**Hand-over after the customer visit: wooden battle-robot kit**

The customer is a consumer brand that sells build-it-yourself kits and has them made under contract. They want a wooden radio-controlled battle robot, a bar spinner: a wheeled robot with a flat bar spinning at the front, and a wooden gamepad to drive it. Buyers are 14 and up and fight each other on a floor or table, indoors and dry. Volume is 20,000 kits a year. It is a cheap product, and every part will be questioned on cost.

**Robot**
- Within 270 mm long with the bar at full reach, 190 mm wide and 90 mm high. No more than 400 g with cells.
- 0.5 m/s on a flat floor with fresh cells. It must drive off the edge of a 5 mm play mat, forwards and backwards.
- Bar at about 2,000 rpm unloaded, either way round.
- 4.5 V from ordinary household cells, for 20 minutes of play. Cells must change without taking the robot apart.
- One switch that cuts all power, away from its own bar and out of reach of an opponent's.
- A flat place on top for their 56 x 38 mm barcode label.

**Knocks it must take**
- 20 N sideways on whatever stands highest at the front.
- 10 N sideways at the tail, near the floor.
- 30 N from a hand pressing on top, between wheels and bar.

**Gamepad**
- Wheels and bar worked at the same time without shifting grip.
- Within 160 mm wide and 100 g with cells.
- Any control must stand a 20 N finger.

The buyer builds it with small hand tools, without glue or soldering.

The maker is a laser-cutting shop that also packs kits. Tooling money covers one small mould, and nobody there fits parts by hand.

**Design reasoning**

**What the fight asks for**

The bar decides most of this robot. It needs a clear circle at the front, a bearing that takes blows, and a drive that survives a sudden stop. The other hard case is a cheap body that takes a 30 N hand and 20 N knocks, with money for only one mould. That rules out a moulded shell. I build the body from one thickness of plywood, 2.5 mm, laser-cut and joined by tabs.

**Two decks, two wheels and a sliding nose**

Two decks lie 28 mm apart with the bar between their noses, so the spindle is held at both ends. The gap is the stack on the spindle: 10 mm of boss above the lower deck, 0.5 washer, 1.75 of sleeve, 7.5 bar, 2.5 disc, 4.5 pulley, 0.55 hub and 0.7 end play.

Steered front wheels would stand under the bar and need a linkage there. Two wheels at different speeds steer without one, and the spindle's lower end slides on the floor as the third point.

That works only if the centre of mass lies ahead of the axle. The boss in the lower nose is therefore steel, with a flange 5 mm thick: 19.4 g at 108 mm moves the balance forward by 19.4 x 108 / 314 = 6.7 mm. I estimate that the result is 1 to 3 mm ahead of the axle, depending on the plywood's density; with a 3.5 mm flange it could lie 0.2 mm behind. That is still thin, and the balance is to be checked on the first robot built.

At best the weight holds the nose down with 3.08 N x 3 mm = 0.009 N m. Two wheel motors at their running torque react with 0.04 N m, so a hard start lifts the nose. The rear clips end in rounded skids 7 mm above the floor, which catch the tail.

**Wheel drive**

With 65 mm wheels, 0.5 m/s needs 147 rpm. A bare toy motor at 8,000 rpm is far too fast, and a plywood gear train adds pieces. The common 48:1 TT gearmotor gives 185 rpm unloaded at 4.5 V, or 0.63 m/s, and a 65 x 25 wheel is sold for its shaft. Stalled, the pair push with 2 x 0.06 / 0.0325 = 3.7 N. The robot weighs 3.1 N, so the tyres slip before the motors stall.

Each gearmotor is bolted outside an upright wall that also ties the decks together. The wheel's shaft runs in the gearbox's own case.

**Bar and belt**

A bar pushed straight on a 130 motor would turn at 8,000 rpm and send each blow into a 2 mm motor shaft. Gears would bring the speed down but lock when the bar stops. A round belt on 6 and 24 mm pulleys gives 2,000 rpm and slips. It also lets the motor stand 17.5 mm ahead of the axle, with 90.5 mm between the pulleys' centres.

The bar is 145 mm long. The length limit would allow a longer one, but the motor's posts bind first: their nearest corner is 81.9 mm from the spindle, which leaves 9 mm of air. Three layers of the body's own sheet give 7.5 mm of thickness without a second stock. At about 13 g, a plain rod of its length has 0.013 x 0.145² / 12 = 2.3e-5 kg m²; the bar's heavy ends, its screws and the motor's rotor bring that to about 3e-5. Half the 0.016 N m stall torque brings it to speed in about 0.8 s.

The large pulley is the one mould. It is acetal, with a flatted sleeve that drives the bar and a reamed bore that runs on a brass tube. A catalogue pulley has no such sleeve. The tooling money is meant for one such mould.

The spindle is 2 mm music wire, 49.5 + 4 = 53.5 mm long, flush with its upper collar. The gamepad's lever pin is the same wire, 80 mm long. One cut length for both would leave 30.5 mm of wire standing above the upper deck, and a hand or face coming down on it could be pierced. The short spindle costs a second cut length and takes 0.65 g off the nose. That moves the balance back by 0.65 x 108 / 314 = 0.2 mm, which the boss's thick flange makes up.

A plywood peg locks the bar while the robot is switched on or handled. With the bar turned fore and aft, the peg goes down through the upper deck, one of the bar's long slots and the lower deck, 20 mm behind the spindle. The stalled motor pushes on it with 0.016 / 0.02 = 0.8 N. Its head stands 12 mm above the upper deck, so the deck lies between fingers and bar when it is pulled. For the fight it is parked in a second pair of slots, over 20 mm outside the bar's circle and 3.5 mm below the tyres' tops. Only a thumb-tight fit holds it; whether that lasts is to be tried.

**Plywood joints that need no fitting**

There are 33 plywood pieces of 22 kinds. Tabs are 0.08 mm tight with 0.4 mm lead-ins, and thickness and kerf are set to each batch of sheet. Rear clips hook over both decks, and a rear panel on two screws shuts them in. Walls, posts, rear clips and peg need their face grain upright, the decks theirs fore and aft; the model doesn't fix it yet. Along it, light plywood bears about 30 MPa in bending.

**Cells, board and leads**

With all motors at running load the robot draws about 1.4 A, so 20 minutes takes 0.47 Ah. AAA cells have under half the volume of AA, so I take three AA. They hang in an open holder under the upper deck and come out on a ribbon through a 51.5 x 47 mm hatch in the lower deck. The lid hooks in at the front and has one captive screw.

The receiver stands upright between the rear clips. It carries a fused bridge driver for each motor and a 3 A slide switch. The switch is reached through a window in the rear panel whose top edge is 30 mm above the floor; an opponent's bar of this kind passes at 31.25 mm. Leads go to the cells and the three motors. Cells, wheel motors and bar motor have different plugs, so these three kinds can't be mixed up. No wire crosses a moving joint.

**Gamepad**

Two plates lie 5 mm apart with the board between them. Thumbs work four silicone keys for the wheels. Forefingers press two plywood levers that reach over the top edge, one for each direction of the bar. Two AAA cells keep the gamepad at about 80 g; AA cells would add 23 g and break the 100 g limit. The cells' cover slides in the clips' rails and snaps into a post.

**Building and servicing it**

1. Boss, bar motor, posts and walls go into the lower deck.
2. The spindle comes up through the boss, and each piece on it stops on the one below. The belt follows.
3. The upper deck goes on with its cell holder.
4. The receiver and clips slide on from behind. The leads are plugged in while the rear panel is still off.
5. Panel, wheels, cells, lid and peg finish it.

Leads must come soldered to the motors and cell holders, as the maker fits nothing by hand; suppliers for that are still to be found.

**Check against the brief**

- Size: met. 245 mm with the bar fore and aft, 165 wide and 65 high over the tyres, within 270, 190 and 90.
- Mass: met by estimate, 314 g of 400.
- Speed: 0.63 m/s unloaded, which leaves a fifth for drag; to be tested.
- Mat: met by geometry. Backing off 5 mm drops the skids by about 2.6 of their 7 mm. Going off forwards, they follow over the mat's edge with 2 mm of air, and slide on it if the nose lifts. Driving forward onto a mat is another matter: the bare spindle end does not climb a step.
- Bar speed: 2,000 rpm before belt drag; to be tested.
- 4.5 V from household cells: met, with three AA. 20 minutes of play: to be tested.
- Cell change and label: met. The label lies on the upper deck behind the axle.
- Switch: met by geometry, but for one trial. On a level floor a bar passes above the window. With one robot on a 5 mm mat and the other beside it, a bar can reach the window. Mats are part of the game, and a slider flush with the panel could be struck, so the slider ends 2 mm behind the panel's face: a bar of 72.5 mm radius dips only 14² / (2 x 72.5) = 1.4 mm into the 28 mm wide window. Whether a finger still moves it is to be tried.
- 20 N on the spindle's top: the wire sees 20 x 4 / 0.785 = 102 MPa, which music wire, at over 1,700 MPa, stands. The upper nose takes 20 x 24.5 / 19.25 = 25 N on 2 x 2.5 mm of bare plywood, or 5 MPa. To be tested; hard strikes will wear that hole, and if they loosen the spindle, the nose needs a metal bush. An 80 mm spindle would load the nose with 20 x 51 / 19.25 = 53 N. The peg's head stands higher still: 20 x 12 / 20.4 = 12 MPa, which upright grain bears.
- 10 N at the tail: met. 10 x 8.5 / 8.3 = 10 MPa in the clip's 8 mm neck, and about 60 / 4.7 = 13 MPa in its 4.5 mm waist between the decks, against 30 MPa along the grain.
- 30 N on top: the upper deck sees at most 15 MPa, at the peg's slot 87 mm ahead of the axle (468 N mm on 31.9 mm³), and passes the same limit if its grain runs fore and aft. The nose's share pushes the boss down out of its hole, against press fits only; to be tested.
- Gamepad: met on size, at 144 mm wide, and by estimate on mass. Wheels and bar work together.
- 20 N on a control: a thumb key meets the board, which lies on the back plate, so the key itself is spared. The plate's bending between its supports is still to be tested. The levers are to be tested: the part over the key must bend until the lever stops on the face's edge, and the clips hold the plates by friction.
- Hand tools, no glue or solder: met with screws, plugs, snaps and press fits, but for two points: suppliers of the soldered leads are still to be found, and whether hand tools drive the steel boss home is to be tried.
- Cost: not costed; every piece needs a quote before release.

The bar has no guard, which a fighting bar can't have, so the instructions must cover eyes and fingers. Words alone protect neither: each kit needs a pair of safety glasses, not in the parts list yet, and has the peg that locks the bar, both at extra cost. Stopping on a lost signal rests with the controller's program, which must brake all three motors when no signal has come for 0.3 s, and isn't in the model yet. By then the robot has rolled at most 0.63 x 0.3 = 0.19 m. This is still to be tested.

The lost-signal test and the trial of the peg's fit hold up the release for safety, the trial of a finger on the switch and every other open test above because the brief demands what they must show.

design.py (build123d, millimetres) builds the pieces and their assembly, and ends with product, the parts list, where each made piece names the folder of its shop programs. Its other words: bodies: what moves as one, the first standing still; joins: how the copies of a body hold; joints: a tree, each at 0 in the pose drawn; holds_by: the pair that keeps a setting, or hand, or load; loose: taken away before the rest moves; couples: gears, screws, belts and cables; followers: pushed along until they touch; rolls: how it runs on the floor; cables: drawn only; order: each copy with the way it comes from, and how far; show: about six seconds of the product at work; along: threaded on before the wire is fixed; beside: lies by the product; in_place: wound, tied or threaded where it sits; yearly: how many are made in a year; spec: the ratings, loads, sizes and flows of such a product; turn: leaves its place by turning; drives: what moves each axis; tools: tool points with their payload. Part 1 of 2:

FILE: design.py
"""Plywood radio-controlled bar spinner with its gamepad. x forward, y left, origin on the floor under the wheel axis."""
from math import asin, cos, hypot, radians, sin, sqrt, tan

from build123d import *


# Plywood and its joints
PLY = 2.5  # set, with the kerf, to each batch of sheet as measured
GRIP = 0.08  # interference in plywood
THUMB_FIT = 0.02  # interference of collars, motor pulley, rims and peg, which go on by hand
SLIP = 0.3  # play where a piece slides into a laser-cut opening
LEAD_IN = 0.4  # on the corners of tabs
SCREW_D, PILOT_D, CLEAR_D = 2, 1.5, 2.2
SCREW_HEAD_D, SHORT_SCREW_L, BLADE_SCREW_L, PULLEY_SCREW_L = 4, 4, 7, 10
NUT_FLATS, NUT_H = 4, 1.6  # ISO 4032 M2

# Wheels, as sold for the TT gearmotor
WHEEL_D, WHEEL_W, TRACK = 65, 25, 140
AXLE_Z = WHEEL_D / 2
RIM_D, BARREL_D, RIM_WALL = 51, 48, 1.6
STEP_D, STEP_Z = 41, 7  # the ledge inside the barrel, on which the spokes stand
SPOKES, SPOKE_TIP_W, SPOKE_ROOT_R, SPOKE_FACE_Z = 5, 6, 10.5, 12
DISH_D, DISH_FLOOR_D, DISH_Z, CAP_D, CAP_Z = 17.5, 14.5, 8, 9.5, 10
DIMPLE_R, NUB_R = 14.5, 6
HUB_D, HUB_CORE_D, HUB_SOCKET, RIB_W, RIB_Z = 8, 3, 8, 1, 2
BLOCKS, GROOVE_W, GROOVE_DEPTH, GROOVE_PITCH, GROOVE_SLANT = 42, 0.7, 0.7, 4, 20
CROWN_DROP, SHOULDER_R, TYRE_WALL, TYRE_GRIP = 2.2, 3, 2.2, 1.2

# TT gearmotor, about its output shaft
TT_NOSE, TT_TAIL, TT_H, TT_W = 11.3, -25.5, 22.4, 18.6
TT_NECK_X, TT_CAN_X, TT_CAP_X = -37, -48, -53
TT_SHAFT_D, TT_SHAFT_FLATS, TT_SHAFT_L = 5.4, 3.7, 37
TT_BOLT_X, TT_BOLT_PITCH, TT_PIP_X, TT_PIP_D = -20.6, 17.5, -11.2, 4
TT_TAG_X, TAG_PITCH = -50, 9
TT_NECK_W, TT_HOOK_X, TT_SEAM, STRAP_W, STRAP_T = 17.2, -33, 0.3, 6, 0.7

# 130 motor
CAN_D, CAN_FLATS, CAN_L, END_CAP_L = 20, 15, 25, 5
FRONT_BOSS_D, FRONT_BOSS_H, REAR_BOSS_D, REAR_BOSS_H, MOTOR_SHAFT_L = 6, 1.6, 10, 2, 13

# Decks
LOWER_Z, DECK_GAP = 16.5, 28
FLOOR_Z = LOWER_Z + PLY
UPPER_Z = FLOOR_Z + DECK_GAP
MID_Z = FLOOR_Z + DECK_GAP / 2
REAR_X, DECK_W, CORNER_R = -60.5, 106, 2  # so far back that the switch's slider ends 2 mm inside the rear panel's face
SHOULDER_X, DECK_SHOULDER_R, SHOULDER_TURN = 13, 33, 40
SPINDLE_X, NOSE_R = 108, 15.5
WALL_X, WALL_Y, WALL_L, WALL_TAB, WALL_TAB_PITCH = -10.3, 33.2, 36, 8, 16
MOTOR_X, POST_Y, POST_L, POST_TAB = 17.5, 19, 18, 10
TAG_ROOM_X, TAG_ROOM_W = 7, 16  # the window's square end, for the motor's tags
SEAT_HOLE_Y = 14.5
SPARE_X, SPARE_Y, REAR_SPARE_X, REAR_SPARE_Y, SPARE_HOLE_D = 26.5, 15, -51, 8, 2
CLIP_L, CLIP_NECK, CLIP_WAIST, CLIP_TAB, CLIP_TAB_PITCH = 8.5, 2.5, 4.5, 7, 14
FOOT_L, FOOT_NECK, JAW_L, JAW_H = 14, 8, 14, 7.5
SKID_Z, SKID_R = 7, 4.5  # it stands on tyres and spindle; the skids clear a 6 mm step, and touch when forward drive lifts the nose
PANEL_WINDOW_W, PANEL_WINDOW_H, SWITCH_Z = 28, 10, 25  # the window lies below the blade of an opponent
PANEL_SCREW_Y, PANEL_LUG_R, PANEL_NUT_DEPTH, NUT_SLOT_L = 42, 4, 3, 7
STICKER_L, STICKER_W, STICKER_T, STICKER_X, STICKER_Y, STICKER_TURN = 38, 56, 0.15, -31.5, -4.5, 4

# Cell hatch in the lower deck, and its lid
HATCH_REAR_X, HATCH_FRONT_X, HATCH_W, CELL_TILT = -47.5, 4, 47, 32
LID_LAP, LID_SCREW_X, LID_LUG_R, LID_SLIDE = 2.5, -53, 4.5, 4
LID_RIB_X, LID_RIB_L, LID_TAB_PITCH, LID_HOOK = -20, 46, 30, 3.3
INSERT_D, INSERT_FLANGE_D, CAPTIVE_L, CAPTIVE_WAIST_D, CAPTIVE_HOLE_D = 3.5, 5, 6, 1.4, 1.6  # the lid's hole is the core size of M2

# Blade and its drive
BLADE_R, BLADE_W, BLADE_LAYERS, BLADE_TURN = 72.5, 24, 3, 82
HEEL_X, HEEL_Y, HOOK_X, HOOK_Y, HOOK_TIP_X = 42.5, 14.5, 61.5, 22.5, 67
POINT_X, POINT_Y = 14, 20
BLADE_SLOT_X, BLADE_SLOT_L, BLADE_SLOT_W, BLADE_HOLE_Y, BLADE_HOLE_D = 30.5, 31, 9, 12, 6
BLADE_SCREW_X, BLADE_SCREW_PITCH = 62.5, 9.5
DISC_D = 22
PEG_W, PEG_HEAD_W, PEG_HEAD_H, PEG_R, PEG_PARK = 7, 14, 12, 20, (14, 28)  # it locks the blade at PEG_R behind the spindle, and is parked clear of it
BELT_Z, BELT_D, BIG_PITCH_D, SMALL_PITCH_D = 43.5, 1.5, 24, 6
BIG_D, BIG_W, SMALL_D, SMALL_W = 25.5, 4.5, 7.5, 3.2
SLEEVE_D, SLEEVE_FLATS, SLEEVE_BORE, SLEEVE_DRAFT, PULLEY_WEB, PULLEY_SCREW_PITCH = 7, 5.8, 3.15, 0.55, 1.6, 13
SHAFT_D, SLIP_BORE, COLLAR_D, COLLAR_H = 2, 2.1, 5.6, 4
SPINDLE_L, PIN_L = UPPER_Z + PLY + COLLAR_H, 80  # the spindle ends flush with its upper collar, so that it can't pierce a hand
TUBE_D, TUBE_L, END_PLAY, WASHER_T = 3, 18, 0.7, 0.5  # the blade runs on a tube that keeps the noses apart
BOSS_D, BOSS_FLANGE_D, BOSS_FLANGE_T, BOSS_CHAMFER = 10, 20, 5, 0.5
BOSS_TOP_Z = UPPER_Z - TUBE_L
BOSS_H = BOSS_TOP_Z - LOWER_Z
DISC_Z = BELT_Z - BIG_W / 2 - PLY
BLADE_Z = DISC_Z - BLADE_LAYERS * PLY
MOTOR_FACE_Z = LOWER_Z - PLY + CAN_L
SMALL_HUB, MOTOR_FLOAT = 0.8, 0.2  # the rotor's end float frees the pulley, which is pressed down to the motor's boss

# Cells and their holders: cell diameter and length, count, holder length, width and height, screws along it, cell axis above the floor
AA = (14.3, 50.3, 3, 57.5, 48, 16, (-24.4, 19.8), 10.4)
AAA = (10.3, 44.3, 2, 52, 24, 12.5, (-15, 15), 6.8)
HOLDER_X, HOLDER_WALL, STUD_H, CELL_GAP, CELL_PLAY = -19.4, 1.5, 0.7, 0.7, 0.4  # bays for the largest cells of IEC 60086
LUG_X, LUG_Z = -6, 33.5
RIBBON_X, RIBBON_W, RIBBON_T, RIBBON_TAIL = -12, 10, 0.15, 10

# Receiver, held by its four ears in the rear clips, its parts toward the rear panel
LEAD_OUT, LEAD_ROOM = 0.75, 1  # its through-hole leads are cropped to this, and keep this much air to the cell holder and its contacts
RX_X = HOLDER_X - AA[3] / 2 - LEAD_ROOM - LEAD_OUT
RX_W, RX_T = 26, 1.6
RX_EAR_W, RX_EAR_PITCH, RX_NOTCH_W = 3, 21, 15
RX_MOUTH_X, RX_UPPER_ROW, RX_LOWER_ROW = 22, 4.3, -3.7
RX_AERIAL = (7.7, 11.6)
# Sockets: length along the pins, thickness, depth, depth with the plug in, pitch, depth of the legs behind a side-entry socket
XH = (7.4, 5.75, 7, 9.8, 2.5, 4.5)  # JST XH, 2 pins: cells
PH = (5.9, 4.8, 6, 8, 2, 1.6)  # JST PH, 2 pins: wheel motors
PH3 = (7.9, 4.8, 6, 8, 4, 1.6)  # JST PH, 3 pins, the middle one dead: blade motor
SWITCH_L, SWITCH_W, SWITCH_H, SWITCH_PITCH, SWITCH_HOLE_D, SWITCH_TRAVEL = 12.7, 6.6, 6.4, 4.7, 1.6, 2.2  # SS-12D10
WIRE_D, WIRE_BEND = 1.2, 4
LOOP_X, LOOP_H, U_TURN_X = -38, 12, -30  # slack that lets each plug be drawn out behind

# Gamepad: x to the right, y up from the grips, z out of the face
PAD_AT, PAD_TURN, PAD_LEAN = (192.7, 129.5), 28, 24.5
PAD_H, PAD_GAP = 84, 5
PAD_TOP_X, PAD_SIDE, PAD_GRIP, PAD_FOOT_X, ARCH_SLOPE = 47.5, (65.5, 49), (72.5, 15), 50, 35.5
PAD_TOP_R, PAD_GRIP_R, PAD_FOOT_R, ARCH_R = 17, 6, 8, 60
WINDOW_X, WINDOW_Y, WINDOW_D = 31.5, 46.5, 35
LEVER_X, LEVER_KEY_Y, LEVER_HOLE_D = 20.5, 69.5, 10.5
LAMP_Y, LAMP_HOLE_D = 35, 5.5
PAD_POST_Y, PAD_POST_TAB, PAD_POST_W = 24.5, 13, 17
PAD_SPACERS, PAD_SPACER_TAB, PAD_SPACER_L = ((45.5, 28.5, 45), (58, 13, 39)), 15, 18
PAD_CLIP_X, PAD_HOOK, PIN_Z, PIN_BOSS_R = 31, 7.5, -14, 4.5
LEVER_BOSS_R, LEVER_TIP_R, LEVER_TAIL, LEVER_SWING, LEVER_FINGER, LEVER_THROAT = 3.7, 0.8, 4.5, 4, 4.2, 1.3
SHORT_TUBE_L, LONG_TUBE_L, LEVER_PLAY = 3.6, 30.2, 0.15  # loose tubes on the pin place the levers
BACK_Z = -2 * PLY - PAD_GAP
COVER_Z = BACK_Z - AAA[5] - SLIP - PLY
COVER_W, COVER_TAB, COVER_EAR_Y, RAIL, RAIL_FLARE = 72, 9, 70, 3, 1
PRONG_L, PRONG_W, BARB, BARB_RAMP, PINCH_R = 30, 3, 0.7, 2.4, 8  # the cover's catch
PRONG_FLEX, PRONG_ROOT_R, STOP_RAMP, STOP_GAP, STOP_TIP_GAP = 19, 1, 1, 1.1, 2.1  # pinched, the prongs' heads meet before their roots are overstrained
PAD_HOLDER_Y, TX_SOCKET_Y = 45.5, 71
TX_W, TX_BOTTOM, TX_TOP, TX_T = 94, 26.5, 78.5, 1.6
TX_SCREWS = ((-14, 29.5), (14, 29.5), (-11, 75), (11, 75))
TX_AERIAL = (8, 67)
KEY_OFFSET, KEY_BASE, KEY_D, KEY_H, KEY_TRAVEL, KEY_PEG_PITCH, KEY_PEG_D = 10.3, 12, 6, 6, 1, 13.6, 2
KEY_HOLE_D, TX_HOLE_D = 1.95, 8.5
TX_Z = BACK_Z + PLY
KEY_Z = TX_Z + TX_T
KEYS = [(s * WINDOW_X, WINDOW_Y + k * KEY_OFFSET) for s in (-1, 1) for k in (1, -1)] + [(s * LEVER_X, LEVER_KEY_Y) for s in (-1, 1)]
BARE_CONTACTS = [(s * WINDOW_X + k * KEY_OFFSET, WINDOW_Y) for s in (-1, 1) for k in (-1, 1)]

UP = (Align.CENTER, Align.CENTER, Align.MIN)
DOWN = (Align.CENTER, Align.CENTER, Align.MAX)
ONWARD = (Align.MIN, Align.CENTER)


# ---------------------------------------------------------------- shared sketches
def near(shapes, *points):
    """The vertex or edge that lies closest to each point."""
    return [shapes.sort_by_distance(p)[0] for p in points]


def flatted(diameter, flats):
    """A circle with two flats that face along x."""
    with BuildSketch() as sketch:
        Circle(diameter / 2)
        Rectangle(flats, diameter + 1, mode=Mode.INTERSECT)
    return sketch.sketch


def tabs(length, over):
    """A pair of tabs, pointing up and down y, with their lead-ins."""
    with BuildSketch() as sketch:
        Rectangle(length, over)
        chamfer(sketch.vertices(), LEAD_IN)
    return sketch.sketch


def motor_window():
    """130 motor: its can, and room for its tags and leads."""
    with BuildSketch() as sketch:
        add(flatted(CAN_D + SLIP, CAN_FLATS + SLIP))
        Rectangle(MOTOR_X - TAG_ROOM_X, TAG_ROOM_W, align=(Align.MAX, Align.CENTER))
    return sketch.sketch


def deck_sketch(notch, seat_d):
    """What both decks share: outline, slots, clip notches, motor window, spindle hole and two spare holes."""
    turn = radians(SHOULDER_TURN)
    normal = Vector(sin(turn), cos(turn))
    shoulder = Vector(SHOULDER_X, DECK_W / 2 - DECK_SHOULDER_R) + normal * DECK_SHOULDER_R
    nose = Vector(SPINDLE_X, 0)
    reach = shoulder - nose
    waist_r = (reach.dot(reach) - NOSE_R ** 2) / (2 * (NOSE_R - normal.dot(reach)))
    neck = nose + (shoulder + normal * waist_r - nose).normalized() * NOSE_R
    with BuildSketch() as sketch:
        with BuildLine():
            Polyline((REAR_X, 0), (REAR_X, DECK_W / 2), (SHOULDER_X, DECK_W / 2))
            RadiusArc((SHOULDER_X, DECK_W / 2), shoulder, DECK_SHOULDER_R)
            RadiusArc(shoulder, neck, -waist_r)
            RadiusArc(neck, (SPINDLE_X + NOSE_R, 0), NOSE_R)
            mirror(about=Plane.XZ)
        make_face()
        fillet(near(sketch.vertices(), (REAR_X, DECK_W / 2), (REAR_X, -DECK_W / 2)), CORNER_R)
        with Locations((WALL_X, 0)), GridLocations(WALL_TAB_PITCH, 2 * WALL_Y, 2, 2):
            Rectangle(WALL_TAB - GRIP, PLY, mode=Mode.SUBTRACT)
        with Locations((MOTOR_X, 0)):
            add(motor_window(), mode=Mode.SUBTRACT)
            with GridLocations(0, 2 * POST_Y, 1, 2):
                Rectangle(POST_TAB - GRIP, PLY, mode=Mode.SUBTRACT)
        with Locations((REAR_X, 0)), GridLocations(0, 2 * WALL_Y, 1, 2):
            Rectangle(2 * notch, PLY - GRIP, mode=Mode.SUBTRACT)
        with Locations((SPINDLE_X, 0)):
            Circle((seat_d - GRIP) / 2, mode=Mode.SUBTRACT)
        with Locations((SPINDLE_X - PEG_R, 0), PEG_PARK):  # for the peg, locking the blade and parked
            Rectangle(PLY, PEG_W - THUMB_FIT, mode=Mode.SUBTRACT)
        with Locations((SPARE_X, 0)), GridLocations(0, 2 * SPARE_Y, 1, 2):
            Circle(SPARE_HOLE_D / 2, mode=Mode.SUBTRACT)
    return sketch.sketch


def seat_sketch():
    """Outline of the two plates under the blade motor, about its axis."""
    with BuildSketch() as sketch:
        RectangleRounded(26, 2 * SEAT_HOLE_Y + 8, 4)
        with GridLocations(0, 2 * SEAT_HOLE_Y, 1, 2):
            Circle(CLEAR_D / 2, mode=Mode.SUBTRACT)
    return sketch.sketch


def sleeve_hole(layer):
    """Grips the pulley's drafted sleeve, so many layers down."""
    less = GRIP + 2 * layer * PLY * tan(radians(SLEEVE_DRAFT))
    return flatted(SLEEVE_D - less, SLEEVE_FLATS - less)


def blade_sketch(layer):
    """The bar along x; its hooks lead when it turns anticlockwise."""
    side = BLADE_W / 2
    with BuildSketch() as sketch:
        with BuildLine() as half:
            heel = (sqrt(BLADE_R ** 2 - HEEL_Y ** 2), -HEEL_Y)
            hook = (sqrt(BLADE_R ** 2 - HOOK_Y ** 2), HOOK_Y)
            Polyline((0, -POINT_Y), (POINT_X, -side), (HEEL_X, -side), (HEEL_X + 2, -HEEL_Y), heel)
            RadiusArc(heel, hook, -BLADE_R)
            Polyline(hook, (HOOK_TIP_X, HOOK_Y), (HOOK_X, side), (POINT_X, side), (0, POINT_Y))
            add(half.line.rotate(Axis.Z, 180))
        make_face()
        fillet(near(sketch.vertices(), *[(a * POINT_X, b * side) for a in (-1, 1) for b in (-1, 1)]), 10)
        fillet(near(sketch.vertices(), (HOOK_X, side), (-HOOK_X, -side)), 5)
        fillet(near(sketch.vertices(), *[(s * x, s * HOOK_Y) for s in (-1, 1) for x in (hook[0], HOOK_TIP_X)]), 0.6)
        with GridLocations(2 * BLADE_SLOT_X, 0, 2, 1):
            SlotOverall(BLADE_SLOT_L, BLADE_SLOT_W, mode=Mode.SUBTRACT)
        with GridLocations(0, 2 * BLADE_HOLE_Y, 1, 2):
            Circle(BLADE_HOLE_D / 2, mode=Mode.SUBTRACT)
        add(sleeve_hole(layer), mode=Mode.SUBTRACT)
        with GridLocations(PULLEY_SCREW_PITCH, 0, 2, 1):
            Circle(PILOT_D / 2, mode=Mode.SUBTRACT)
    return sketch.sketch


def pad_sketch():
    """What the gamepad's face and back share: outline, slots and clip notches."""
    slope = radians(ARCH_SLOPE)
    foot_y = -PAD_FOOT_R * (1 / cos(slope) - 1)
    apex = (0, foot_y + PAD_FOOT_X * tan(slope))
    with BuildSketch() as sketch:
        with BuildLine():
            Line((0, PAD_H), (PAD_TOP_X, PAD_H))
            ThreePointArc((PAD_TOP_X, PAD_H), PAD_SIDE, PAD_GRIP)
            Polyline(PAD_GRIP, (PAD_FOOT_X, foot_y), apex)
            mirror(about=Plane.YZ)
        make_face()
        for (x, y), radius in (((PAD_TOP_X, PAD_H), PAD_TOP_R), (PAD_GRIP, PAD_GRIP_R), ((PAD_FOOT_X, foot_y), PAD_FOOT_R)):
            fillet(near(sketch.vertices(), (x, y), (-x, y)), radius)
        fillet(near(sketch.vertices(), apex), ARCH_R)
        with Locations(*[Location((s * x, y), s * turn) for x, y, turn in PAD_SPACERS for s in (-1, 1)]):
            Rectangle(PAD_SPACER_TAB - GRIP, PLY, mode=Mode.SUBTRACT)
        with Locations((0, PAD_POST_Y)):
            Rectangle(PAD_POST_TAB - GRIP, PLY, mode=Mode.SUBTRACT)
        with Locations((0, PAD_H)), GridLocations(2 * PAD_CLIP_X, 0, 2, 1):
            Rectangle(PLY - GRIP, 2 * CLIP_NECK, mode=Mode.SUBTRACT)
    return sketch.sketch


def cross_recess():
    """Phillips recess of a 2 mm screw, down from z = 0."""
    with BuildPart() as recess:
        Cone(0.3, 1.2, 0.9, align=DOWN)
        with BuildSketch():
            Rectangle(2.4, 0.5)
            Rectangle(0.5, 2.4)
        extrude(amount=-1, mode=Mode.INTERSECT)
    return recess.part


# ---------------------------------------------------------------- chassis
def make_upper_deck():
    with BuildPart() as deck:
        with BuildSketch():
            add(deck_sketch(CLIP_NECK, SHAFT_D))
            with Locations((REAR_SPARE_X, 0)), GridLocations(0, 2 * REAR_SPARE_Y, 1, 2):
                Circle(SPARE_HOLE_D / 2, mode=Mode.SUBTRACT)
            with Locations(*[(HOLDER_X + x, 0) for x in AA[6]]):
                Circle(PILOT_D / 2, mode=Mode.SUBTRACT)
        extrude(amount=PLY)
    return deck.part


def make_lower_deck():
    with BuildPart() as deck:
        with BuildSketch():
            add(deck_sketch(FOOT_NECK, BOSS_D))
            with Locations((MOTOR_X, 0)), GridLocations(0, 2 * SEAT_HOLE_Y, 1, 2):
                Circle(CLEAR_D / 2, mode=Mode.SUBTRACT)
            with Locations((HATCH_REAR_X, 0)):  # cell hatch
                RectangleRounded(HATCH_FRONT_X - HATCH_REAR_X, HATCH_W, 1.5, align=ONWARD, mode=Mode.SUBTRACT)
            with Locations((LID_SCREW_X, 0)):
                Circle((INSERT_D - GRIP) / 2, mode=Mode.SUBTRACT)
            with Locations((REAR_X, 0)), GridLocations(0, 2 * PANEL_SCREW_Y, 1, 2):  # T-slots for the rear panel's screws and nuts
                Rectangle(NUT_SLOT_L, CLEAR_D, align=ONWARD, mode=Mode.SUBTRACT)
                with Locations((PANEL_NUT_DEPTH, 0)):
                    Rectangle(NUT_H + SLIP, NUT_FLATS, align=ONWARD, mode=Mode.SUBTRACT)
        extrude(amount=PLY)
    return deck.part


def make_hatch_lid():
    """Lies under the lower deck. Its ribs hook over the deck in front, and a captive screw holds it behind."""
    with BuildPart() as lid:
        with BuildSketch() as sketch:
            with Locations((HATCH_REAR_X - LID_LAP, 0)):
                RectangleRounded(HATCH_FRONT_X + 0.2 - HATCH_REAR_X + LID_LAP, HATCH_W + 2 * LID_LAP, CORNER_R, align=ONWARD)
            with Locations((LID_SCREW_X - LID_LUG_R, 0)):
                SlotOverall(4 * LID_LUG_R, 2 * LID_LUG_R, align=ONWARD)
            fillet(near(sketch.vertices(), *[(HATCH_REAR_X - LID_LAP, s * LID_LUG_R) for s in (-1, 1)]), CORNER_R)
            with Locations((LID_SCREW_X, 0)):
                Circle(CAPTIVE_HOLE_D / 2, mode=Mode.SUBTRACT)
            with Locations(*[(LID_RIB_X, y) for y, _ in cell_rows(AA)]), GridLocations(LID_TAB_PITCH, 0, 2, 1):
                Rectangle(WALL_TAB - GRIP, PLY, mode=Mode.SUBTRACT)
        extrude(amount=PLY)
    return lid.part


def make_lid_rib():
    """Stands on the lid and backs one cell, so that no landing throws it out of its bay."""
    height, hook = UPPER_Z - AA[7] - AA[0] / 2 - SLIP - LOWER_Z, (HATCH_FRONT_X + LID_HOOK - LID_RIB_X, PLY + SLIP)
    with BuildPart() as rib:
        with BuildSketch() as sketch:
            Rectangle(LID_RIB_L, height, align=(Align.CENTER, Align.MIN))
            with Locations(hook):
                Rectangle(LID_RIB_L / 2, height - hook[1], align=(Align.MAX, Align.MIN))
            fillet(sketch.vertices().group_by(Axis.Y)[-1], CORNER_R)
            chamfer(near(sketch.vertices(), hook), 2 * LEAD_IN)
            with GridLocations(LID_TAB_PITCH, 0, 2, 1):
                add(tabs(WALL_TAB, 2 * PLY))
            with Locations((0, height / 2)), GridLocations(LID_RIB_L / 2 - 2, 0, 2, 1):
                SlotOverall(LID_RIB_L / 2 - 5, height - 2 * PLY - 1, mode=Mode.SUBTRACT)
        extrude(amount=PLY)
    return rib.part


def make_motor_wall():
    """Origin on the wheel axis; holes for the TT gearmotor's bolts, pip and inner shaft end."""
    with BuildPart() as wall:
        with BuildSketch():
            with Locations((WALL_X, MID_Z - AXLE_Z)):
                Rectangle(WALL_L, DECK_GAP)
                with GridLocations(WALL_TAB_PITCH, 0, 2, 1):
                    add(tabs(WALL_TAB, DECK_GAP + 2 * PLY))
            Circle(4, mode=Mode.SUBTRACT)
            with Locations((TT_PIP_X, 0)):
                Circle((TT_PIP_D + SLIP) / 2, mode=Mode.SUBTRACT)
            with Locations((TT_BOLT_X, 0)), GridLocations(0, TT_BOLT_PITCH, 1, 2):
                Circle(3.4 / 2, mode=Mode.SUBTRACT)
        extrude(amount=PLY)
    return wall.part


def make_post():
    with BuildPart() as post:
        with BuildSketch():
            with Locations((1.5, 0)):
                Rectangle(POST_L, DECK_GAP)
            add(tabs(POST_TAB, DECK_GAP + 2 * PLY))
            with Locations((0, MOTOR_FACE_Z + PLY / 2 - MID_Z)):  # for the motor clamp
                Rectangle(WALL_TAB - GRIP, PLY, mode=Mode.SUBTRACT)
        extrude(amount=PLY)
    return post.part


def make_motor_clamp():
    """Lies on the 130 motor's front face and centres its boss."""
    with BuildPart() as clamp:
        with BuildSketch():
            Rectangle(CAN_FLATS, 2 * POST_Y - PLY)
            add(tabs(WALL_TAB, 2 * POST_Y + PLY))
            Circle((FRONT_BOSS_D + SLIP) / 2, mode=Mode.SUBTRACT)
        extrude(amount=PLY)
    return clamp.part


def make_motor_ring():
    with BuildPart() as ring:
        with BuildSketch():
            add(seat_sketch())
            add(motor_window(), mode=Mode.SUBTRACT)
        extrude(amount=PLY)
    return ring.part


def make_motor_seat():
    with BuildPart() as seat:
        with BuildSketch():
            add(seat_sketch())
            Circle((REAR_BOSS_D + SLIP) / 2, mode=Mode.SUBTRACT)
        extrude(amount=PLY)
    return seat.part


def make_rear_clip():
    """Hooks over both decks, holds the receiver, locates the rear panel and ends in a skid. Origin at the decks' rear edge, midway between them."""
    top, jaw, deck, sole = DECK_GAP / 2 + 2 * PLY, DECK_GAP / 2 - JAW_H, (DECK_GAP + PLY) / 2, SKID_Z - MID_Z
    with BuildPart() as clip:
        with BuildSketch() as sketch:
            # The waist leaves room for the gearmotor's leads
            Polygon((0, top), (0, sole), (2 * SKID_R, sole), (FOOT_L, -top - 1), (FOOT_L, -jaw), (CLIP_WAIST, -jaw), (CLIP_WAIST, jaw),
                    (JAW_L, jaw), (JAW_L, deck), (CLIP_L, deck), (CLIP_L, top), align=None)
            fillet(sketch.vertices().group_by(Axis.Y)[0], SKID_R)
            fillet([v for v in sketch.vertices() if v.Y > -top - 1.5 and abs(v.Y - deck) > 1], 1.8)
            with Locations((CLIP_NECK, deck), (FOOT_NECK, -deck)):
                Rectangle(FOOT_L, PLY - GRIP, align=ONWARD, mode=Mode.SUBTRACT)
            chamfer(near(sketch.vertices(), *[(x, y + s * PLY / 2) for x, y, s in ((CLIP_L, deck, 1), (JAW_L, deck, -1), (FOOT_L, -deck, 1), (FOOT_L, -deck, -1))]), LEAD_IN)
            with GridLocations(0, CLIP_TAB_PITCH, 1, 2):
                add(tabs(CLIP_TAB, 2 * PLY), rotation=90)
            with Locations((RX_X - RX_T / 2 - REAR_X, 0)), GridLocations(0, RX_EAR_PITCH, 1, 2):  # for the receiver's ears
                Rectangle(RX_T + 0.2, RX_EAR_W - GRIP, mode=Mode.SUBTRACT)
        extrude(amount=PLY)
    return clip.part


def make_rear_panel():
    """Screwed to the lower deck's edge, it shuts the clips in and guards the switch."""
    with BuildPart() as panel:
        with BuildSketch():
            RectangleRounded(DECK_W, DECK_GAP + 2 * PLY, CORNER_R)
            with Locations((0, -(DECK_GAP + PLY) / 2)), GridLocations(2 * PANEL_SCREW_Y, 0, 2, 1):
                Circle(PANEL_LUG_R)
                Circle(CLEAR_D / 2, mode=Mode.SUBTRACT)
            with GridLocations(2 * WALL_Y, CLIP_TAB_PITCH, 2, 2):
                Rectangle(PLY, CLIP_TAB - GRIP, mode=Mode.SUBTRACT)
            with Locations((0, SWITCH_Z - MID_Z)):
                RectangleRounded(PANEL_WINDOW_W, PANEL_WINDOW_H, CORNER_R, mode=Mode.SUBTRACT)
        extrude(amount=PLY)
    return panel.part


def make_spindle_boss():
    """Pressed into the lower nose from below. It takes the blade's blows into the deck and sets the blade's height,
    and its 19 g of steel bring the centre of mass ahead of the axle."""
    with BuildPart() as boss:
        with BuildSketch(Plane.XZ) as section:
            Rectangle(BOSS_D / 2, BOSS_H, align=(Align.MIN, Align.MIN))
            Rectangle(BOSS_FLANGE_D / 2, BOSS_FLANGE_T, align=(Align.MIN, Align.MAX))
            chamfer(near(section.vertices(), (BOSS_D / 2, BOSS_H), (BOSS_FLANGE_D / 2, 0), (BOSS_FLANGE_D / 2, -BOSS_FLANGE_T)), BOSS_CHAMFER)
        revolve(axis=Axis.Z)
        Hole(SLIP_BORE / 2)
    return boss.part


# ---------------------------------------------------------------- blade
def make_blade_top():
    with BuildPart() as blade:
        extrude(blade_sketch(1), amount=PLY, dir=(0, 0, 1))
        with Locations((0, 0, PLY)), GridLocations(2 * BLADE_SCREW_X, BLADE_SCREW_PITCH, 2, 2):
            CounterSinkHole(CLEAR_D / 2, SCREW_HEAD_D / 2, counter_sink_angle=90)
    return blade.part


def make_blade_layer():
    with BuildPart() as blade:
        extrude(blade_sketch(2), amount=PLY, dir=(0, 0, 1))
        with GridLocations(2 * BLADE_SCREW_X, BLADE_SCREW_PITCH, 2, 2):
            Hole(PILOT_D / 2)
    return blade.part


def make_blade_disc():
    with BuildPart() as disc:
        with BuildSketch():
            Circle(DISC_D / 2)
            add(sleeve_hole(0), mode=Mode.SUBTRACT)
            with GridLocations(PULLEY_SCREW_PITCH, 0, 2, 1):
                Circle(CLEAR_D / 2, mode=Mode.SUBTRACT)
        extrude(amount=PLY)
    return disc.part


def make_blade_peg():
    """Goes down through both decks, and through the blade's slot when it locks the blade. Origin on the upper deck's top; y is up."""
    with BuildPart() as peg:
        with BuildSketch() as sketch:
            Rectangle(PEG_HEAD_W, PEG_HEAD_H, align=(Align.CENTER, Align.MIN))
            fillet(sketch.vertices(), CORNER_R)
            Rectangle(PEG_W, DECK_GAP + 2 * PLY + CORNER_R, align=(Align.CENTER, Align.MAX))
            chamfer(sketch.vertices().group_by(Axis.Y)[0], CORNER_R)
        extrude(amount=PLY)
    return peg.part


def belt_groove(pitch_d):
    """Round-bottomed groove for the belt, in the plane of radius and height."""
    with BuildSketch() as sketch:
        with Locations((pitch_d / 2, 0)):
            Circle(BELT_D / 2)
            Polygon((0, -BELT_D / 2), (2, -BELT_D / 2 - 0.5), (2, BELT_D / 2 + 0.5), (0, BELT_D / 2), align=None)
    return sketch.sketch


def make_blade_pulley():
    """Origin in the belt's plane. Two screws draw the blade up against the web; the flatted sleeve drives it, and stands 1.75 out of it as the thrust face."""
    sleeve_l = BELT_Z - BIG_W / 2 - BOSS_TOP_Z - WASHER_T
    with BuildPart() as pulley:
        with BuildSketch(Plane.XZ) as section:
            Rectangle(BIG_D / 2, BIG_W, align=ONWARD)
            Rectangle(SLEEVE_D / 2 - 0.5, UPPER_Z - BELT_Z - END_PLAY, align=(Align.MIN, Align.MIN))
            add(belt_groove(BIG_PITCH_D), mode=Mode.SUBTRACT)
            web_z, hub_r, rim_r = PULLEY_WEB - BIG_W / 2, SLEEVE_D / 2 - 0.3, BIG_D / 2 - 3  # cored from above
            Polygon((hub_r + 0.2, web_z), (rim_r - 0.2, web_z), (rim_r, BIG_W / 2), (hub_r, BIG_W / 2), align=None, mode=Mode.SUBTRACT)
            fillet(near(section.vertices(), (hub_r, web_z), (rim_r, web_z)), 0.5)
        revolve(axis=Axis.Z)
        with BuildSketch(Plane.XY.offset(-BIG_W / 2)):
            add(flatted(SLEEVE_D, SLEEVE_FLATS))
        extrude(amount=-sleeve_l, taper=SLEEVE_DRAFT)
        chamfer(pulley.edges().group_by(Axis.Z)[0], 0.3)
        Hole(SLEEVE_BORE / 2)
        with GridLocations(PULLEY_SCREW_PITCH, 0, 2, 1):
            Hole(CLEAR_D / 2)
    return pulley.part


def make_motor_pulley():
    """Origin in the belt's plane; pressed on the 130 motor's 2 mm shaft until its hub meets the motor's boss."""
    hub_z = MOTOR_FACE_Z + FRONT_BOSS_H + MOTOR_FLOAT - BELT_Z
    with BuildPart() as pulley:
        with BuildSketch(Plane.XZ):
            Rectangle(SMALL_D / 2, SMALL_W, align=ONWARD)
            with Locations((0, hub_z)):
                Rectangle(COLLAR_D / 2 - 0.5, SMALL_W / 2 + SMALL_HUB - hub_z, align=(Align.MIN, Align.MIN))
            add(belt_groove(SMALL_PITCH_D), mode=Mode.SUBTRACT)
        revolve(axis=Axis.Z)
        Hole((SHAFT_D - THUMB_FIT) / 2)
        chamfer(pulley.edges().group_by(Axis.Z)[0].sort_by(SortBy.RADIUS)[0], 0.3)
    return pulley.part


def axle_ring(bore):
    with BuildPart() as ring:
        with BuildSketch(Plane.XZ) as section:
            with Locations((bore / 2, 0)):
                Rectangle((COLLAR_D - bore) / 2, COLLAR_H, align=(Align.MIN, Align.MIN))
            fillet(section.vertices().group_by(Axis.X)[-1], 0.6)
            chamfer(section.vertices().group_by(Axis.X)[0], 0.3)
        revolve(axis=Axis.Z)
    return ring.part


def make_collar():
    return axle_ring(SHAFT_D - THUMB_FIT)


def make_lever_spacer():
    return axle_ring(SLIP_BORE)


def tube(length):
    with BuildPart() as spacer:
        Cylinder(TUBE_D / 2, length, align=UP)
        Hole(SLIP_BORE / 2)
    return spacer.part


def make_spindle_tube():
    return tube(TUBE_L)


def make_short_tube():
    return tube(SHORT_TUBE_L)


def make_long_tube():
    return tube(LONG_TUBE_L)


def shaft(length):
    with BuildPart() as pin:
        Cylinder(SHAFT_D / 2, length, align=UP)
        chamfer(pin.edges().filter_by(GeomType.CIRCLE), 0.3)
    return pin.part


def make_spindle():
    return shaft(SPINDLE_L)


def make_lever_pin():
    return shaft(PIN_L)


# ---------------------------------------------------------------- wheel, about its mid-plane, +z outward
GEARBOX_Y = WALL_Y + PLY / 2 + TT_W / 2
SOCKET_FLOOR_Z = GEARBOX_Y + TT_SHAFT_L / 2 - TRACK / 2
HUB_END_Z = SOCKET_FLOOR_Z - HUB_SOCKET
SPOKE_BACK_Z = SPOKE_FACE_Z - RIM_WALL


def star_sketch(inset):
    """The spokes seen from outside, their flanks moved in by inset."""
    tip_r, half = BARREL_D / 2 - 0.6, 180 / SPOKES
    with BuildSketch() as sketch:
        corners = [Vector(tip_r, inset - SPOKE_TIP_W / 2), Vector(tip_r, SPOKE_TIP_W / 2 - inset), Vector(SPOKE_ROOT_R - 1.3 * inset, 0).rotate(Axis.Z, half)]
        Polygon(*[c.rotate(Axis.Z, 2 * half * k) for k in range(SPOKES) for c in corners], align=None)
        fillet([v for v in sketch.vertices() if hypot(v.X, v.Y) < SPOKE_ROOT_R + 1], 3 + inset)
    return sketch.sketch


def make_rim():
    edge, bore_r = WHEEL_W / 2, BARREL_D / 2 - RIM_WALL
    with BuildPart() as rim:
        # Barrel with its flanges and ledge
        with BuildSketch(Plane.XZ) as section:
            Polygon((bore_r + 0.2, -edge), (RIM_D / 2, -edge), (RIM_D / 2, 1.5 - edge), (BARREL_D / 2, 1.5 - edge), (BARREL_D / 2, edge - 1.5), (RIM_D / 2, edge - 1.5),
                    (RIM_D / 2, edge), (bore_r, edge), (bore_r - 0.2, STEP_Z + 1.5), (STEP_D / 2 + 0.1, STEP_Z + 1.5), (STEP_D / 2, STEP_Z), (bore_r - 0.1, STEP_Z), align=None)
            fillet(near(section.vertices(), (RIM_D / 2, edge), (bore_r, edge), (RIM_D / 2, -edge), (bore_r + 0.2, -edge)), 0.45)
        revolve(axis=Axis.Z)
        # Spokes, hollow from behind
        extrude(Plane.XY.offset(STEP_Z) * star_sketch(0), amount=SPOKE_FACE_Z - STEP_Z, taper=2)
        with BuildSketch(Plane.XY.offset(STEP_Z)):
            add(star_sketch(1.4))
            Circle(bore_r - 0.2, mode=Mode.INTERSECT)
        extrude(amount=SPOKE_BACK_Z - STEP_Z, taper=2, mode=Mode.SUBTRACT)
        with Locations((0, 0, SPOKE_FACE_Z)), PolarLocations(DIMPLE_R, SPOKES):
            Cone(0.3, 0.6, 0.3, align=DOWN, mode=Mode.SUBTRACT)
        # Ribs behind the spokes
        with BuildSketch(Plane.XY.offset(SPOKE_BACK_Z)):
            with PolarLocations(0, SPOKES):
                Rectangle(bore_r + 0.3, RIB_W + 0.2, align=(Align.MIN, Align.CENTER))
        extrude(amount=RIB_Z - SPOKE_BACK_Z, taper=0.6)
        # Hub and dish
        with BuildSketch(Plane.XZ):
            Polygon((0, HUB_END_Z), (HUB_D / 2, HUB_END_Z), (HUB_D / 2 + 0.25, DISH_Z - RIM_WALL), (DISH_FLOOR_D / 2 + 1, DISH_Z - RIM_WALL),
                    (DISH_D / 2 + 1.2, SPOKE_BACK_Z + 0.3), (0, SPOKE_BACK_Z + 0.3), align=None)
        revolve(axis=Axis.Z)
        with BuildSketch(Plane.XZ):
            Polygon((0, CAP_Z), (CAP_D / 2 - 0.4, CAP_Z), (CAP_D / 2 - 0.1, CAP_Z - 0.3), (CAP_D / 2, DISH_Z), (DISH_FLOOR_D / 2, DISH_Z), (DISH_D / 2, SPOKE_FACE_Z), (0, SPOKE_FACE_Z), align=None)
        revolve(axis=Axis.Z, mode=Mode.SUBTRACT)
        with Locations((0, 0, DISH_Z)), PolarLocations(NUB_R, 4):
            Cone(0.6, 0.45, 0.8, align=UP)
        # Socket for the TT shaft, 5.4 with flats of 3.7, and the core beyond it
        with BuildSketch(Plane.XY.offset(HUB_END_Z)):
            add(flatted(TT_SHAFT_D - THUMB_FIT, TT_SHAFT_FLATS - THUMB_FIT))
        extrude(amount=HUB_SOCKET, mode=Mode.SUBTRACT)
        chamfer(rim.faces().sort_by(Axis.Z)[0].inner_wires()[0].edges(), 0.4)
        with Locations((0, 0, SOCKET_FLOOR_Z)):
            Cone(HUB_CORE_D / 2 + 0.1, HUB_CORE_D / 2 - 0.1, DISH_Z - SOCKET_FLOOR_Z, align=UP, mode=Mode.SUBTRACT)
    return rim.part


def tyre_section(inset):
    """The tyre's outline in the plane of radius and width, moved in by inset."""
    edge, crown = WHEEL_W / 2 - inset, WHEEL_D / 2 - inset
    with BuildSketch() as sketch:
        with BuildLine():
            ThreePointArc((crown - CROWN_DROP, -edge), (crown, 0), (crown - CROWN_DROP, edge))
            Polyline((crown - CROWN_DROP, edge), (0, edge), (0, -edge), (crown - CROWN_DROP, -edge))
        make_face()
        fillet(sketch.vertices().group_by(Axis.X)[-1], max(SHOULDER_R - inset, 1))
    return sketch.sketch


def make_tyre():
    edge, bead_r, outward = WHEEL_W / 2, (BARREL_D - TYRE_GRIP) / 2, (Align.MIN, Align.CENTER)
    with BuildPart() as tyre:
        with BuildSketch(Plane.XZ):
            add(tyre_section(0))
            add(tyre_section(TYRE_WALL), mode=Mode.SUBTRACT)
            with Locations((bead_r, 0)), GridLocations(0, WHEEL_W - 1.5 - TYRE_WALL - 1.3, 1, 2):  # beads
                Rectangle(RIM_D / 2 + 1.5 - bead_r, TYRE_WALL - 0.2, align=outward)
            Rectangle(bead_r, 2 * WHEEL_W, align=outward, mode=Mode.SUBTRACT)
            with GridLocations(0, WHEEL_W, 1, 2):  # room for the rim's flanges
                Rectangle(RIM_D / 2 + 0.1, 3, align=outward, mode=Mode.SUBTRACT)
            with Locations(*[(WHEEL_D / 2 - GROOVE_DEPTH - CROWN_DROP * (k * GROOVE_PITCH / edge) ** 2, k * GROOVE_PITCH) for k in range(-2, 3)]):
                Rectangle(2, GROOVE_W, align=outward, mode=Mode.SUBTRACT)
        revolve(axis=Axis.Z)
        # Cross grooves: straight over the shoulders, slanted and staggered in the four middle rows
        cuts = []
        for side in (-1, 1):
            with BuildSketch(Plane.XZ, mode=Mode.PRIVATE) as shoulder:
                root, start = WHEEL_D / 2 - GROOVE_DEPTH, side * 2 * GROOVE_PITCH
                Polygon((root - 0.7, start), (root + 2, start), (root + 2, side * (edge + 0.5)), (root - 3.8, side * (edge + 0.5)), (root - 1.7, side * (edge - 1.8)), align=None)
            cuts.append(extrude(shoulder.sketch, amount=GROOVE_W / 2, both=True, mode=Mode.PRIVATE))
            for row, stagger in ((0.5, 0.25 * side), (1.5, 0.5)):
                groove = Box(2, GROOVE_W, GROOVE_PITCH / cos(radians(GROOVE_SLANT)) - 0.3, align=(Align.MIN, Align.CENTER, Align.CENTER), mode=Mode.PRIVATE)
                floor = root + 0.1 - CROWN_DROP * (row * GROOVE_PITCH / edge) ** 2
                cuts.append(Rot(0, 0, stagger * 360 / BLOCKS) * Pos(floor, 0, side * row * GROOVE_PITCH) * Rot(side * GROOVE_SLANT, 0, 0) * groove)
        with PolarLocations(0, BLOCKS):
            add(cuts, mode=Mode.SUBTRACT)
    return tyre.part


# ---------------------------------------------------------------- gamepad
def make_pad_face():
    with BuildPart() as face:
        with BuildSketch():
            add(pad_sketch())
            with Locations((0, WINDOW_Y)), GridLocations(2 * WINDOW_X, 0, 2, 1):
                Circle(WINDOW_D / 2, mode=Mode.SUBTRACT)
            with Locations((0, LEVER_KEY_Y)), GridLocations(2 * LEVER_X, 0, 2, 1):
                Circle(LEVER_HOLE_D / 2, mode=Mode.SUBTRACT)
            with Locations((0, LAMP_Y)):
                Circle(LAMP_HOLE_D / 2, mode=Mode.SUBTRACT)
        extrude(amount=PLY)
    return face.part


def make_pad_back():
    with BuildPart() as back:
        with BuildSketch():
            add(pad_sketch())
            with Locations(*TX_SCREWS):
                Circle(CLEAR_D / 2, mode=Mode.SUBTRACT)
            with Locations(*[(x, PAD_HOLDER_Y) for x in AAA[6]]):
                Circle(PILOT_D / 2, mode=Mode.SUBTRACT)
            with Locations((0, TX_SOCKET_Y)):  # for the supply socket
                RectangleRounded(XH[0] + 1.6, XH[1] + 1.6, 1, mode=Mode.SUBTRACT)
            with Locations(TX_AERIAL):  # for the aerial's solder joint
                Circle(1.5, mode=Mode.SUBTRACT)
        extrude(amount=PLY)
    return back.part


def make_pad_spacer():
    with BuildPart() as spacer:
        with BuildSketch():
            Rectangle(PAD_SPACER_L, PAD_GAP)
            add(tabs(PAD_SPACER_TAB, PAD_GAP + 2 * PLY))
        extrude(amount=PLY)
    return spacer.part


def make_pad_post():
    """Goes through both plates from behind and takes the cell cover's prongs. y is the gamepad's depth."""
    with BuildPart() as post:
        with BuildSketch() as sketch:
            with Locations((0, BACK_Z)):
                Rectangle(PAD_POST_W, BACK_Z - COVER_Z + RAIL, align=(Align.CENTER, Align.MAX))
                fillet(sketch.vertices().group_by(Axis.Y)[0], 1.5)
                add(tabs(PAD_POST_TAB, -2 * BACK_Z))
            with Locations((0, COVER_Z + PLY / 2)):
                Rectangle(COVER_TAB, PLY + 2 * SLIP, mode=Mode.SUBTRACT)
        extrude(amount=PLY)
    return post.part


def make_pad_clip():
    """Hooks over both plates, and carries the lever pin and the cell cover. x is the gamepad's height, y its depth."""
    low, corner, cover = PAD_H - PAD_HOOK, (Align.MIN, Align.MIN), COVER_Z + PLY / 2
    with BuildPart() as clip:
        with BuildSketch() as sketch:
            with Locations((low, COVER_Z - RAIL)):
                Rectangle(PAD_HOOK, PLY - COVER_Z + RAIL, align=corner)
            with Locations((COVER_EAR_Y - RAIL, cover)):  # rails that take the cover's ears before its prongs reach the post
                Rectangle(PAD_H - COVER_EAR_Y + RAIL, PLY + 2 * RAIL, align=ONWARD)
            fillet([v for v in sketch.vertices() if v.X < PAD_H - 1 or v.Y > 0], 1.8)
            with Locations((PAD_H, PIN_Z - 0.6)):
                Circle(PIN_BOSS_R)
            with Locations((PAD_H - CLIP_NECK, -PLY / 2), (PAD_H - CLIP_NECK, BACK_Z + PLY / 2)):
                Rectangle(PAD_HOOK, PLY - GRIP, align=(Align.MAX, Align.CENTER), mode=Mode.SUBTRACT)
            chamfer([v for v in sketch.vertices() if abs(v.X - low) < 0.01 and BACK_Z < v.Y < 0], LEAD_IN)
            with Locations((COVER_EAR_Y, cover)):
                Rectangle(PAD_H - COVER_EAR_Y, PLY + SLIP, align=ONWARD, mode=Mode.SUBTRACT)
            chamfer(near(sketch.vertices(), *[(PAD_H, cover + s * PLY / 2) for s in (-1, 1)]), RAIL_FLARE)
            with Locations((PAD_H, PIN_Z)):
                Circle(CLEAR_D / 2, mode=Mode.SUBTRACT)
        extrude(amount=PLY)
    return clip.part


def make_lever():
    """Origin on the pin; x is the gamepad's height, y its depth. The finger lies on its key, the tail behind the back plate; the throat stops on the face's edge."""
    key_x, key_y, face, back = LEVER_KEY_Y - PAD_H, KEY_Z + KEY_H - PIN_Z, -PIN_Z, BACK_Z - PIN_Z
    knuckle, heel, throat, tail_x = (key_x - 0.7, key_y + LEVER_FINGER), (key_x + 3.3, face + 1.2), (LEVER_THROAT, face + 1.2), -LEVER_TAIL - LEVER_TIP_R
    with BuildPart() as lever:
        with BuildSketch() as sketch:
            with BuildLine():
                Polyline(knuckle, (key_x - 0.7, key_y), (key_x + 2.3, key_y), heel, throat, (LEVER_THROAT, LEVER_BOSS_R), (-1.5, LEVER_BOSS_R), (-3, back),
                         (tail_x, back), (tail_x, back - 4), (0, -LEVER_BOSS_R - 1.5), (LEVER_BOSS_R + 0.5, -1.5), (7.5, 2), (7, face - 2))
                RadiusArc((7, face - 2), (12.5, face + 10), 22)
                Line((12.5, face + 10), (10.5, face + 12))
                RadiusArc((10.5, face + 12), knuckle, 60)
            make_face()
            fillet(near(sketch.vertices(), heel, throat, (key_x - 0.7, key_y), (key_x + 2.3, key_y), (12.5, face + 10), (10.5, face + 12), (7.5, 2), (tail_x, back), (tail_x, back - 4)), LEVER_TIP_R)
            fillet(near(sketch.vertices(), knuckle), 1.5)
            fillet(near(sketch.vertices(), (0, -LEVER_BOSS_R - 1.5)), 4)
            Circle(CLEAR_D / 2, mode=Mode.SUBTRACT)
        extrude(amount=PLY)
    return lever.part


def make_cell_cover():
    """Slides down the clips' rails until two prongs spring through the post. Their barbs are square: it opens only if both are pinched while it is pulled."""
    low, flank, ledge = PAD_POST_Y + PLY / 2 + SLIP, COVER_TAB / 2 - 0.1, PAD_POST_Y - PLY / 2 - SLIP
    root, tip = ledge + PRONG_L, ledge - 0.5 - BARB_RAMP
    with BuildPart() as cover:
        with BuildSketch() as sketch:
            with Locations((0, low)):
                Rectangle(2 * PAD_CLIP_X - PLY - 0.4, PAD_H - low, align=(Align.CENTER, Align.MIN))
            with Locations((0, COVER_EAR_Y)):
                Rectangle(COVER_W, PAD_H - COVER_EAR_Y, align=(Align.CENTER, Align.MIN))
            fillet(sketch.vertices().group_by(Axis.Y)[0], 8)
            fillet([v for v in sketch.vertices() if abs(v.X) > COVER_W / 2 - 1], 1.5)
            with Locations((0, low)):
                Rectangle(COVER_TAB + 2 * PLY, root - low, align=(Align.CENTER, Align.MIN), mode=Mode.SUBTRACT)
            with Locations((0, low + PINCH_R / 4)):  # room for finger and thumb
                SlotOverall(COVER_TAB + 3.5 * PINCH_R, 2 * PINCH_R, mode=Mode.SUBTRACT)
            for s in (-1, 1):
                prong = [(flank - PRONG_W, root), (flank - PRONG_W, root - PRONG_FLEX), (STOP_GAP / 2, root - PRONG_FLEX - STOP_RAMP), (STOP_TIP_GAP / 2, tip),
                         (flank - BARB, tip), (flank + BARB, ledge - 0.5), (flank + BARB, ledge), (flank, ledge), (flank, root)]
                Polygon(*[(s * x, y) for x, y in prong[::s]], align=None)
            fillet(near(sketch.vertices(), *[(s * x, root) for s in (-1, 1) for x in (flank - PRONG_W, flank)]), PRONG_ROOT_R)
            with Locations((0, PAD_H - 16)):  # finger hole
                SlotOverall(22, 10, mode=Mode.SUBTRACT)
        extrude(amount=PLY)
    return cover.part


# ---------------------------------------------------------------- circuit boards
RX_L = 2 * WALL_Y - PLY - SLIP
RX_SOCKETS = [(XH, -1, RX_LOWER_ROW), (PH, -1, RX_UPPER_ROW), (PH, 1, RX_UPPER_ROW), (PH3, 1, RX_LOWER_ROW)]  # kind, end of the board and row: cells, left, right and blade motor


def make_receiver():
    """The leads come through the notches in its ends."""
    with BuildPart() as board:
        with BuildSketch() as sketch:
            Rectangle(RX_L, RX_W)
            with GridLocations(0, RX_EAR_PITCH, 1, 2):
                add(tabs(RX_EAR_W, 2 * WALL_Y + PLY), rotation=90)
            with GridLocations(RX_L, 0, 2, 1):
                RectangleRounded(RX_L - 2 * RX_MOUTH_X, RX_NOTCH_W, 1, mode=Mode.SUBTRACT)
            fillet(near(sketch.vertices(), *[(a * RX_L / 2, (b * RX_EAR_PITCH + c * RX_EAR_W) / 2) for a in (-1, 1) for b in (-1, 1) for c in (-1, 1)]), 0.5)
            with Locations((0, SWITCH_Z - MID_Z)), GridLocations(SWITCH_PITCH, 0, 3, 1):
                Circle(SWITCH_HOLE_D / 2, mode=Mode.SUBTRACT)
        extrude(amount=RX_T)
    return board.part


def make_transmitter():
    half = [(TX_W / 2 - 7, TX_BOTTOM), (TX_W / 2, TX_BOTTOM + 7), (TX_W / 2, TX_TOP - 17), (LEVER_X + 5, TX_TOP)]
    with BuildPart() as board:
        with BuildSketch():
            Polygon(*half, *[(-x, y) for x, y in half[::-1]], align=None)
            with Locations((0, WINDOW_Y)), GridLocations(2 * WINDOW_X, 0, 2, 1):
                Circle(TX_HOLE_D / 2, mode=Mode.SUBTRACT)
            with Locations(*TX_SCREWS):
                Circle(CLEAR_D / 2, mode=Mode.SUBTRACT)
            with Locations(*KEYS), GridLocations(KEY_PEG_PITCH, 0, 2, 1):
                Circle(KEY_HOLE_D / 2, mode=Mode.SUBTRACT)
            with Locations(*BARE_CONTACTS), GridLocations(0, KEY_PEG_PITCH, 1, 2):
                Circle(KEY_HOLE_D / 2, mode=Mode.SUBTRACT)
        extrude(amount=TX_T)
    return board.part


# ---------------------------------------------------------------- bought units
def make_gear_motor():
    """TT gearmotor's case: z along the shaft, the pip on the wall's side, -z."""
    with BuildPart() as case:
        with BuildSketch() as sketch:
            with Locations((TT_TAIL, 0)):
                Rectangle(TT_NOSE - TT_TAIL, TT_H, align=(Align.MIN, Align.CENTER))
            fillet(sketch.vertices().group_by(Axis.X)[-1], 4)
        extrude(amount=TT_W / 2, both=True)
        with BuildSketch():  # seam between the halves
            add(sketch.sketch)
            offset(amount=-TT_SEAM, mode=Mode.SUBTRACT)
        extrude(amount=TT_SEAM / 2, both=True, mode=Mode.SUBTRACT)
        with BuildSketch(Plane.YZ.offset(TT_NECK_X)):
            add(flatted(TT_H - 0.2, TT_NECK_W), rotation=90)
        extrude(amount=TT_TAIL + TT_SEAM - TT_NECK_X)
        with Locations((TT_NOSE, 0, 0)):  # nose tab
            Box(5, 5, 2.5, align=(Align.MIN, Align.CENTER, Align.CENTER))
            with Locations((2.7, 0, 0)):
                Hole(1.4)
        with Locations((TT_PIP_X, 0, -TT_W / 2)):
            Cylinder(TT_PIP_D / 2, 2, align=DOWN)
        with Locations((TT_HOOK_X, 0, 0)):  # hooks for the strap
            Box(2.5, 3, TT_NECK_W + 3)
        Hole(TT_SHAFT_D / 2 + 0.1)
        with Locations((TT_BOLT_X, 0, 0)), GridLocations(0, TT_BOLT_PITCH, 1, 2):
            Hole(1.6)
        Cylinder(TT_H / 2 - 1.2, 3, mode=Mode.SUBTRACT)
    return case.part

def make_output_shaft():
    with BuildPart() as shaft:
        Cylinder(TT_SHAFT_D / 2, TT_W + 1.6)
        Cylinder(TT_H / 2 - 1.7, 2.7)  # output gear, teeth
        extrude(flatted(TT_SHAFT_D, TT_SHAFT_FLATS), amount=TT_SHAFT_L / 2, both=True)
        chamfer(shaft.edges().group_by(Axis.Z)[0] + shaft.edges().group_by(Axis.Z)[-1], 0.3)
    return shaft.part


def make_drive_can():
    """What shows of the gearmotor's 130 can."""
    with BuildPart() as can:
        with BuildSketch(Plane.YZ.offset(TT_NECK_X)):
            add(flatted(CAN_D, CAN_FLATS), rotation=90)
        extrude(amount=TT_CAN_X - TT_NECK_X)
    return can.part


def make_drive_cap():
    with BuildPart() as cap:
        with BuildSketch(Plane.YZ.offset(TT_CAN_X)):
            add(flatted(CAN_D, CAN_FLATS), rotation=90)
        extrude(amount=TT_CAP_X - TT_CAN_X)
        fillet(cap.edges().group_by(Axis.X)[0], 1)
        with BuildSketch(Plane.YZ.offset(TT_CAP_X)):
            Circle(REAR_BOSS_D / 2)
        extrude(amount=-REAR_BOSS_H)
        with Locations((TT_TAG_X, 0, -CAN_FLATS / 2)), GridLocations(0, TAG_PITCH, 1, 2):  # solder tags
            Box(1.5, 2, 1.5, align=DOWN)
    return cap.part


def make_drive_strap():
    """The clear strap that holds the can in the gearmotor's case."""
    with BuildPart() as strap:
        with BuildSketch(Plane.XZ):
            for grow, mode in ((STRAP_T, Mode.ADD), (0, Mode.SUBTRACT)):
                half = [(TT_HOOK_X + 2.5, TT_NECK_W / 2 + grow), (TT_NECK_X, TT_NECK_W / 2 + grow), (TT_CAP_X + 1, CAN_FLATS / 2 + grow), (TT_CAP_X - grow, CAN_FLATS / 2 - 0.5 + grow / 2)]
                Polygon(*half, *[(x, -z) for x, z in half[::-1]], align=None, mode=mode)
        extrude(amount=STRAP_W / 2, both=True)
        with BuildSketch(Plane.YZ.offset(TT_CAP_X)):
            Circle(REAR_BOSS_D / 2 + 2)
        extrude(amount=-STRAP_T)
        with Locations((TT_CAP_X, 0, 0)):
            Cylinder(REAR_BOSS_D / 2, 3 * STRAP_T, rotation=(0, 90, 0), mode=Mode.SUBTRACT)
        with Locations((TT_HOOK_X, 0, 0)):
            Box(2.5, 3, 2 * TT_W, mode=Mode.SUBTRACT)
    return strap.part


def make_blade_motor():
    """130 can; front face at z = 0."""
    with BuildPart() as can:
        extrude(flatted(CAN_D, CAN_FLATS), amount=END_CAP_L - CAN_L)
        fillet(can.edges().group_by(Axis.Z)[-1], 0.8)
        Cylinder(FRONT_BOSS_D / 2, FRONT_BOSS_H, align=UP)
        Hole(SHAFT_D / 2 + 0.03)
        with Locations((0, 0, -3)):
            Cylinder(6.8, 14, align=DOWN, mode=Mode.SUBTRACT)
    return can.part


def make_blade_motor_cap():
    with BuildPart() as cap:
        extrude(Plane.XY.offset(-CAN_L) * flatted(CAN_D, CAN_FLATS), amount=END_CAP_L)
        with Locations((0, 0, -CAN_L)):
            Cylinder(REAR_BOSS_D / 2, REAR_BOSS_H, align=DOWN)
        Hole(SHAFT_D / 2 + 0.03)
        with Locations((-CAN_FLATS / 2, 0, 3 - CAN_L)), GridLocations(0, TAG_PITCH, 1, 2):  # solder tags
            Box(1.8, 2, 1.5, align=(Align.MAX, Align.CENTER, Align.CENTER))
    return cap.part


def make_blade_rotor():
    with BuildPart() as rotor:
        with Locations((0, 0, MOTOR_SHAFT_L)):
            Cylinder(SHAFT_D / 2, MOTOR_SHAFT_L + CAN_L + REAR_BOSS_H, align=DOWN)
        chamfer(rotor.edges().filter_by(GeomType.CIRCLE), 0.2)
        with Locations((0, 0, -3.1)):
            Cylinder(6.4, 13.8, align=DOWN)
    return rotor.part


def cell_rows(size):
    """Each cell's y and the way that its plus end points."""
    d, _, count = size[:3]
    return [((k - (count - 1) / 2) * (d + CELL_GAP), (-1) ** k) for k in range(count)]


def holder(size):
    """Open cell holder with its springs and studs; floor on z = 0, cells along x."""
    d, cell_l, _, length, width, height, screws, axis_z = size
    inside = length - 2 * HOLDER_WALL
    with BuildPart() as tray:
        Box(length, width, height, align=UP)
        fillet(tray.edges().filter_by(Axis.Z), 1.5)
        with BuildSketch(Plane.YZ):
            with Locations(*[(y, axis_z) for y, _ in cell_rows(size)]):
                Circle((d + CELL_PLAY) / 2)
                Rectangle(d - 0.6, height, align=(Align.CENTER, Align.MIN))
            with Locations((0, axis_z + 0.3 * d)):
                Rectangle(width - 2 * HOLDER_WALL, height, align=(Align.CENTER, Align.MIN))
        extrude(amount=inside / 2, both=True, mode=Mode.SUBTRACT)
        for y, way in cell_rows(size):
            with Locations(Plane((way * inside / 2, y, axis_z), z_dir=(-way, 0, 0))):
                Cylinder(2, STUD_H, align=UP)
            with Locations(Plane((-way * inside / 2, y, axis_z), z_dir=(way, 0, 0))):
                Cone(0.3 * d, 0.18 * d, inside - cell_l - STUD_H, align=UP)
        with Locations(*[(x, 0, HOLDER_WALL) for x in screws]):
            Cylinder(CLEAR_D / 2, HOLDER_WALL, align=DOWN, mode=Mode.SUBTRACT)
            Cylinder(SCREW_HEAD_D / 2 + 0.1, height, align=UP, mode=Mode.SUBTRACT)
    return tray.part


BAY_Z = AA[7] - (AA[0] + CELL_PLAY) / 2
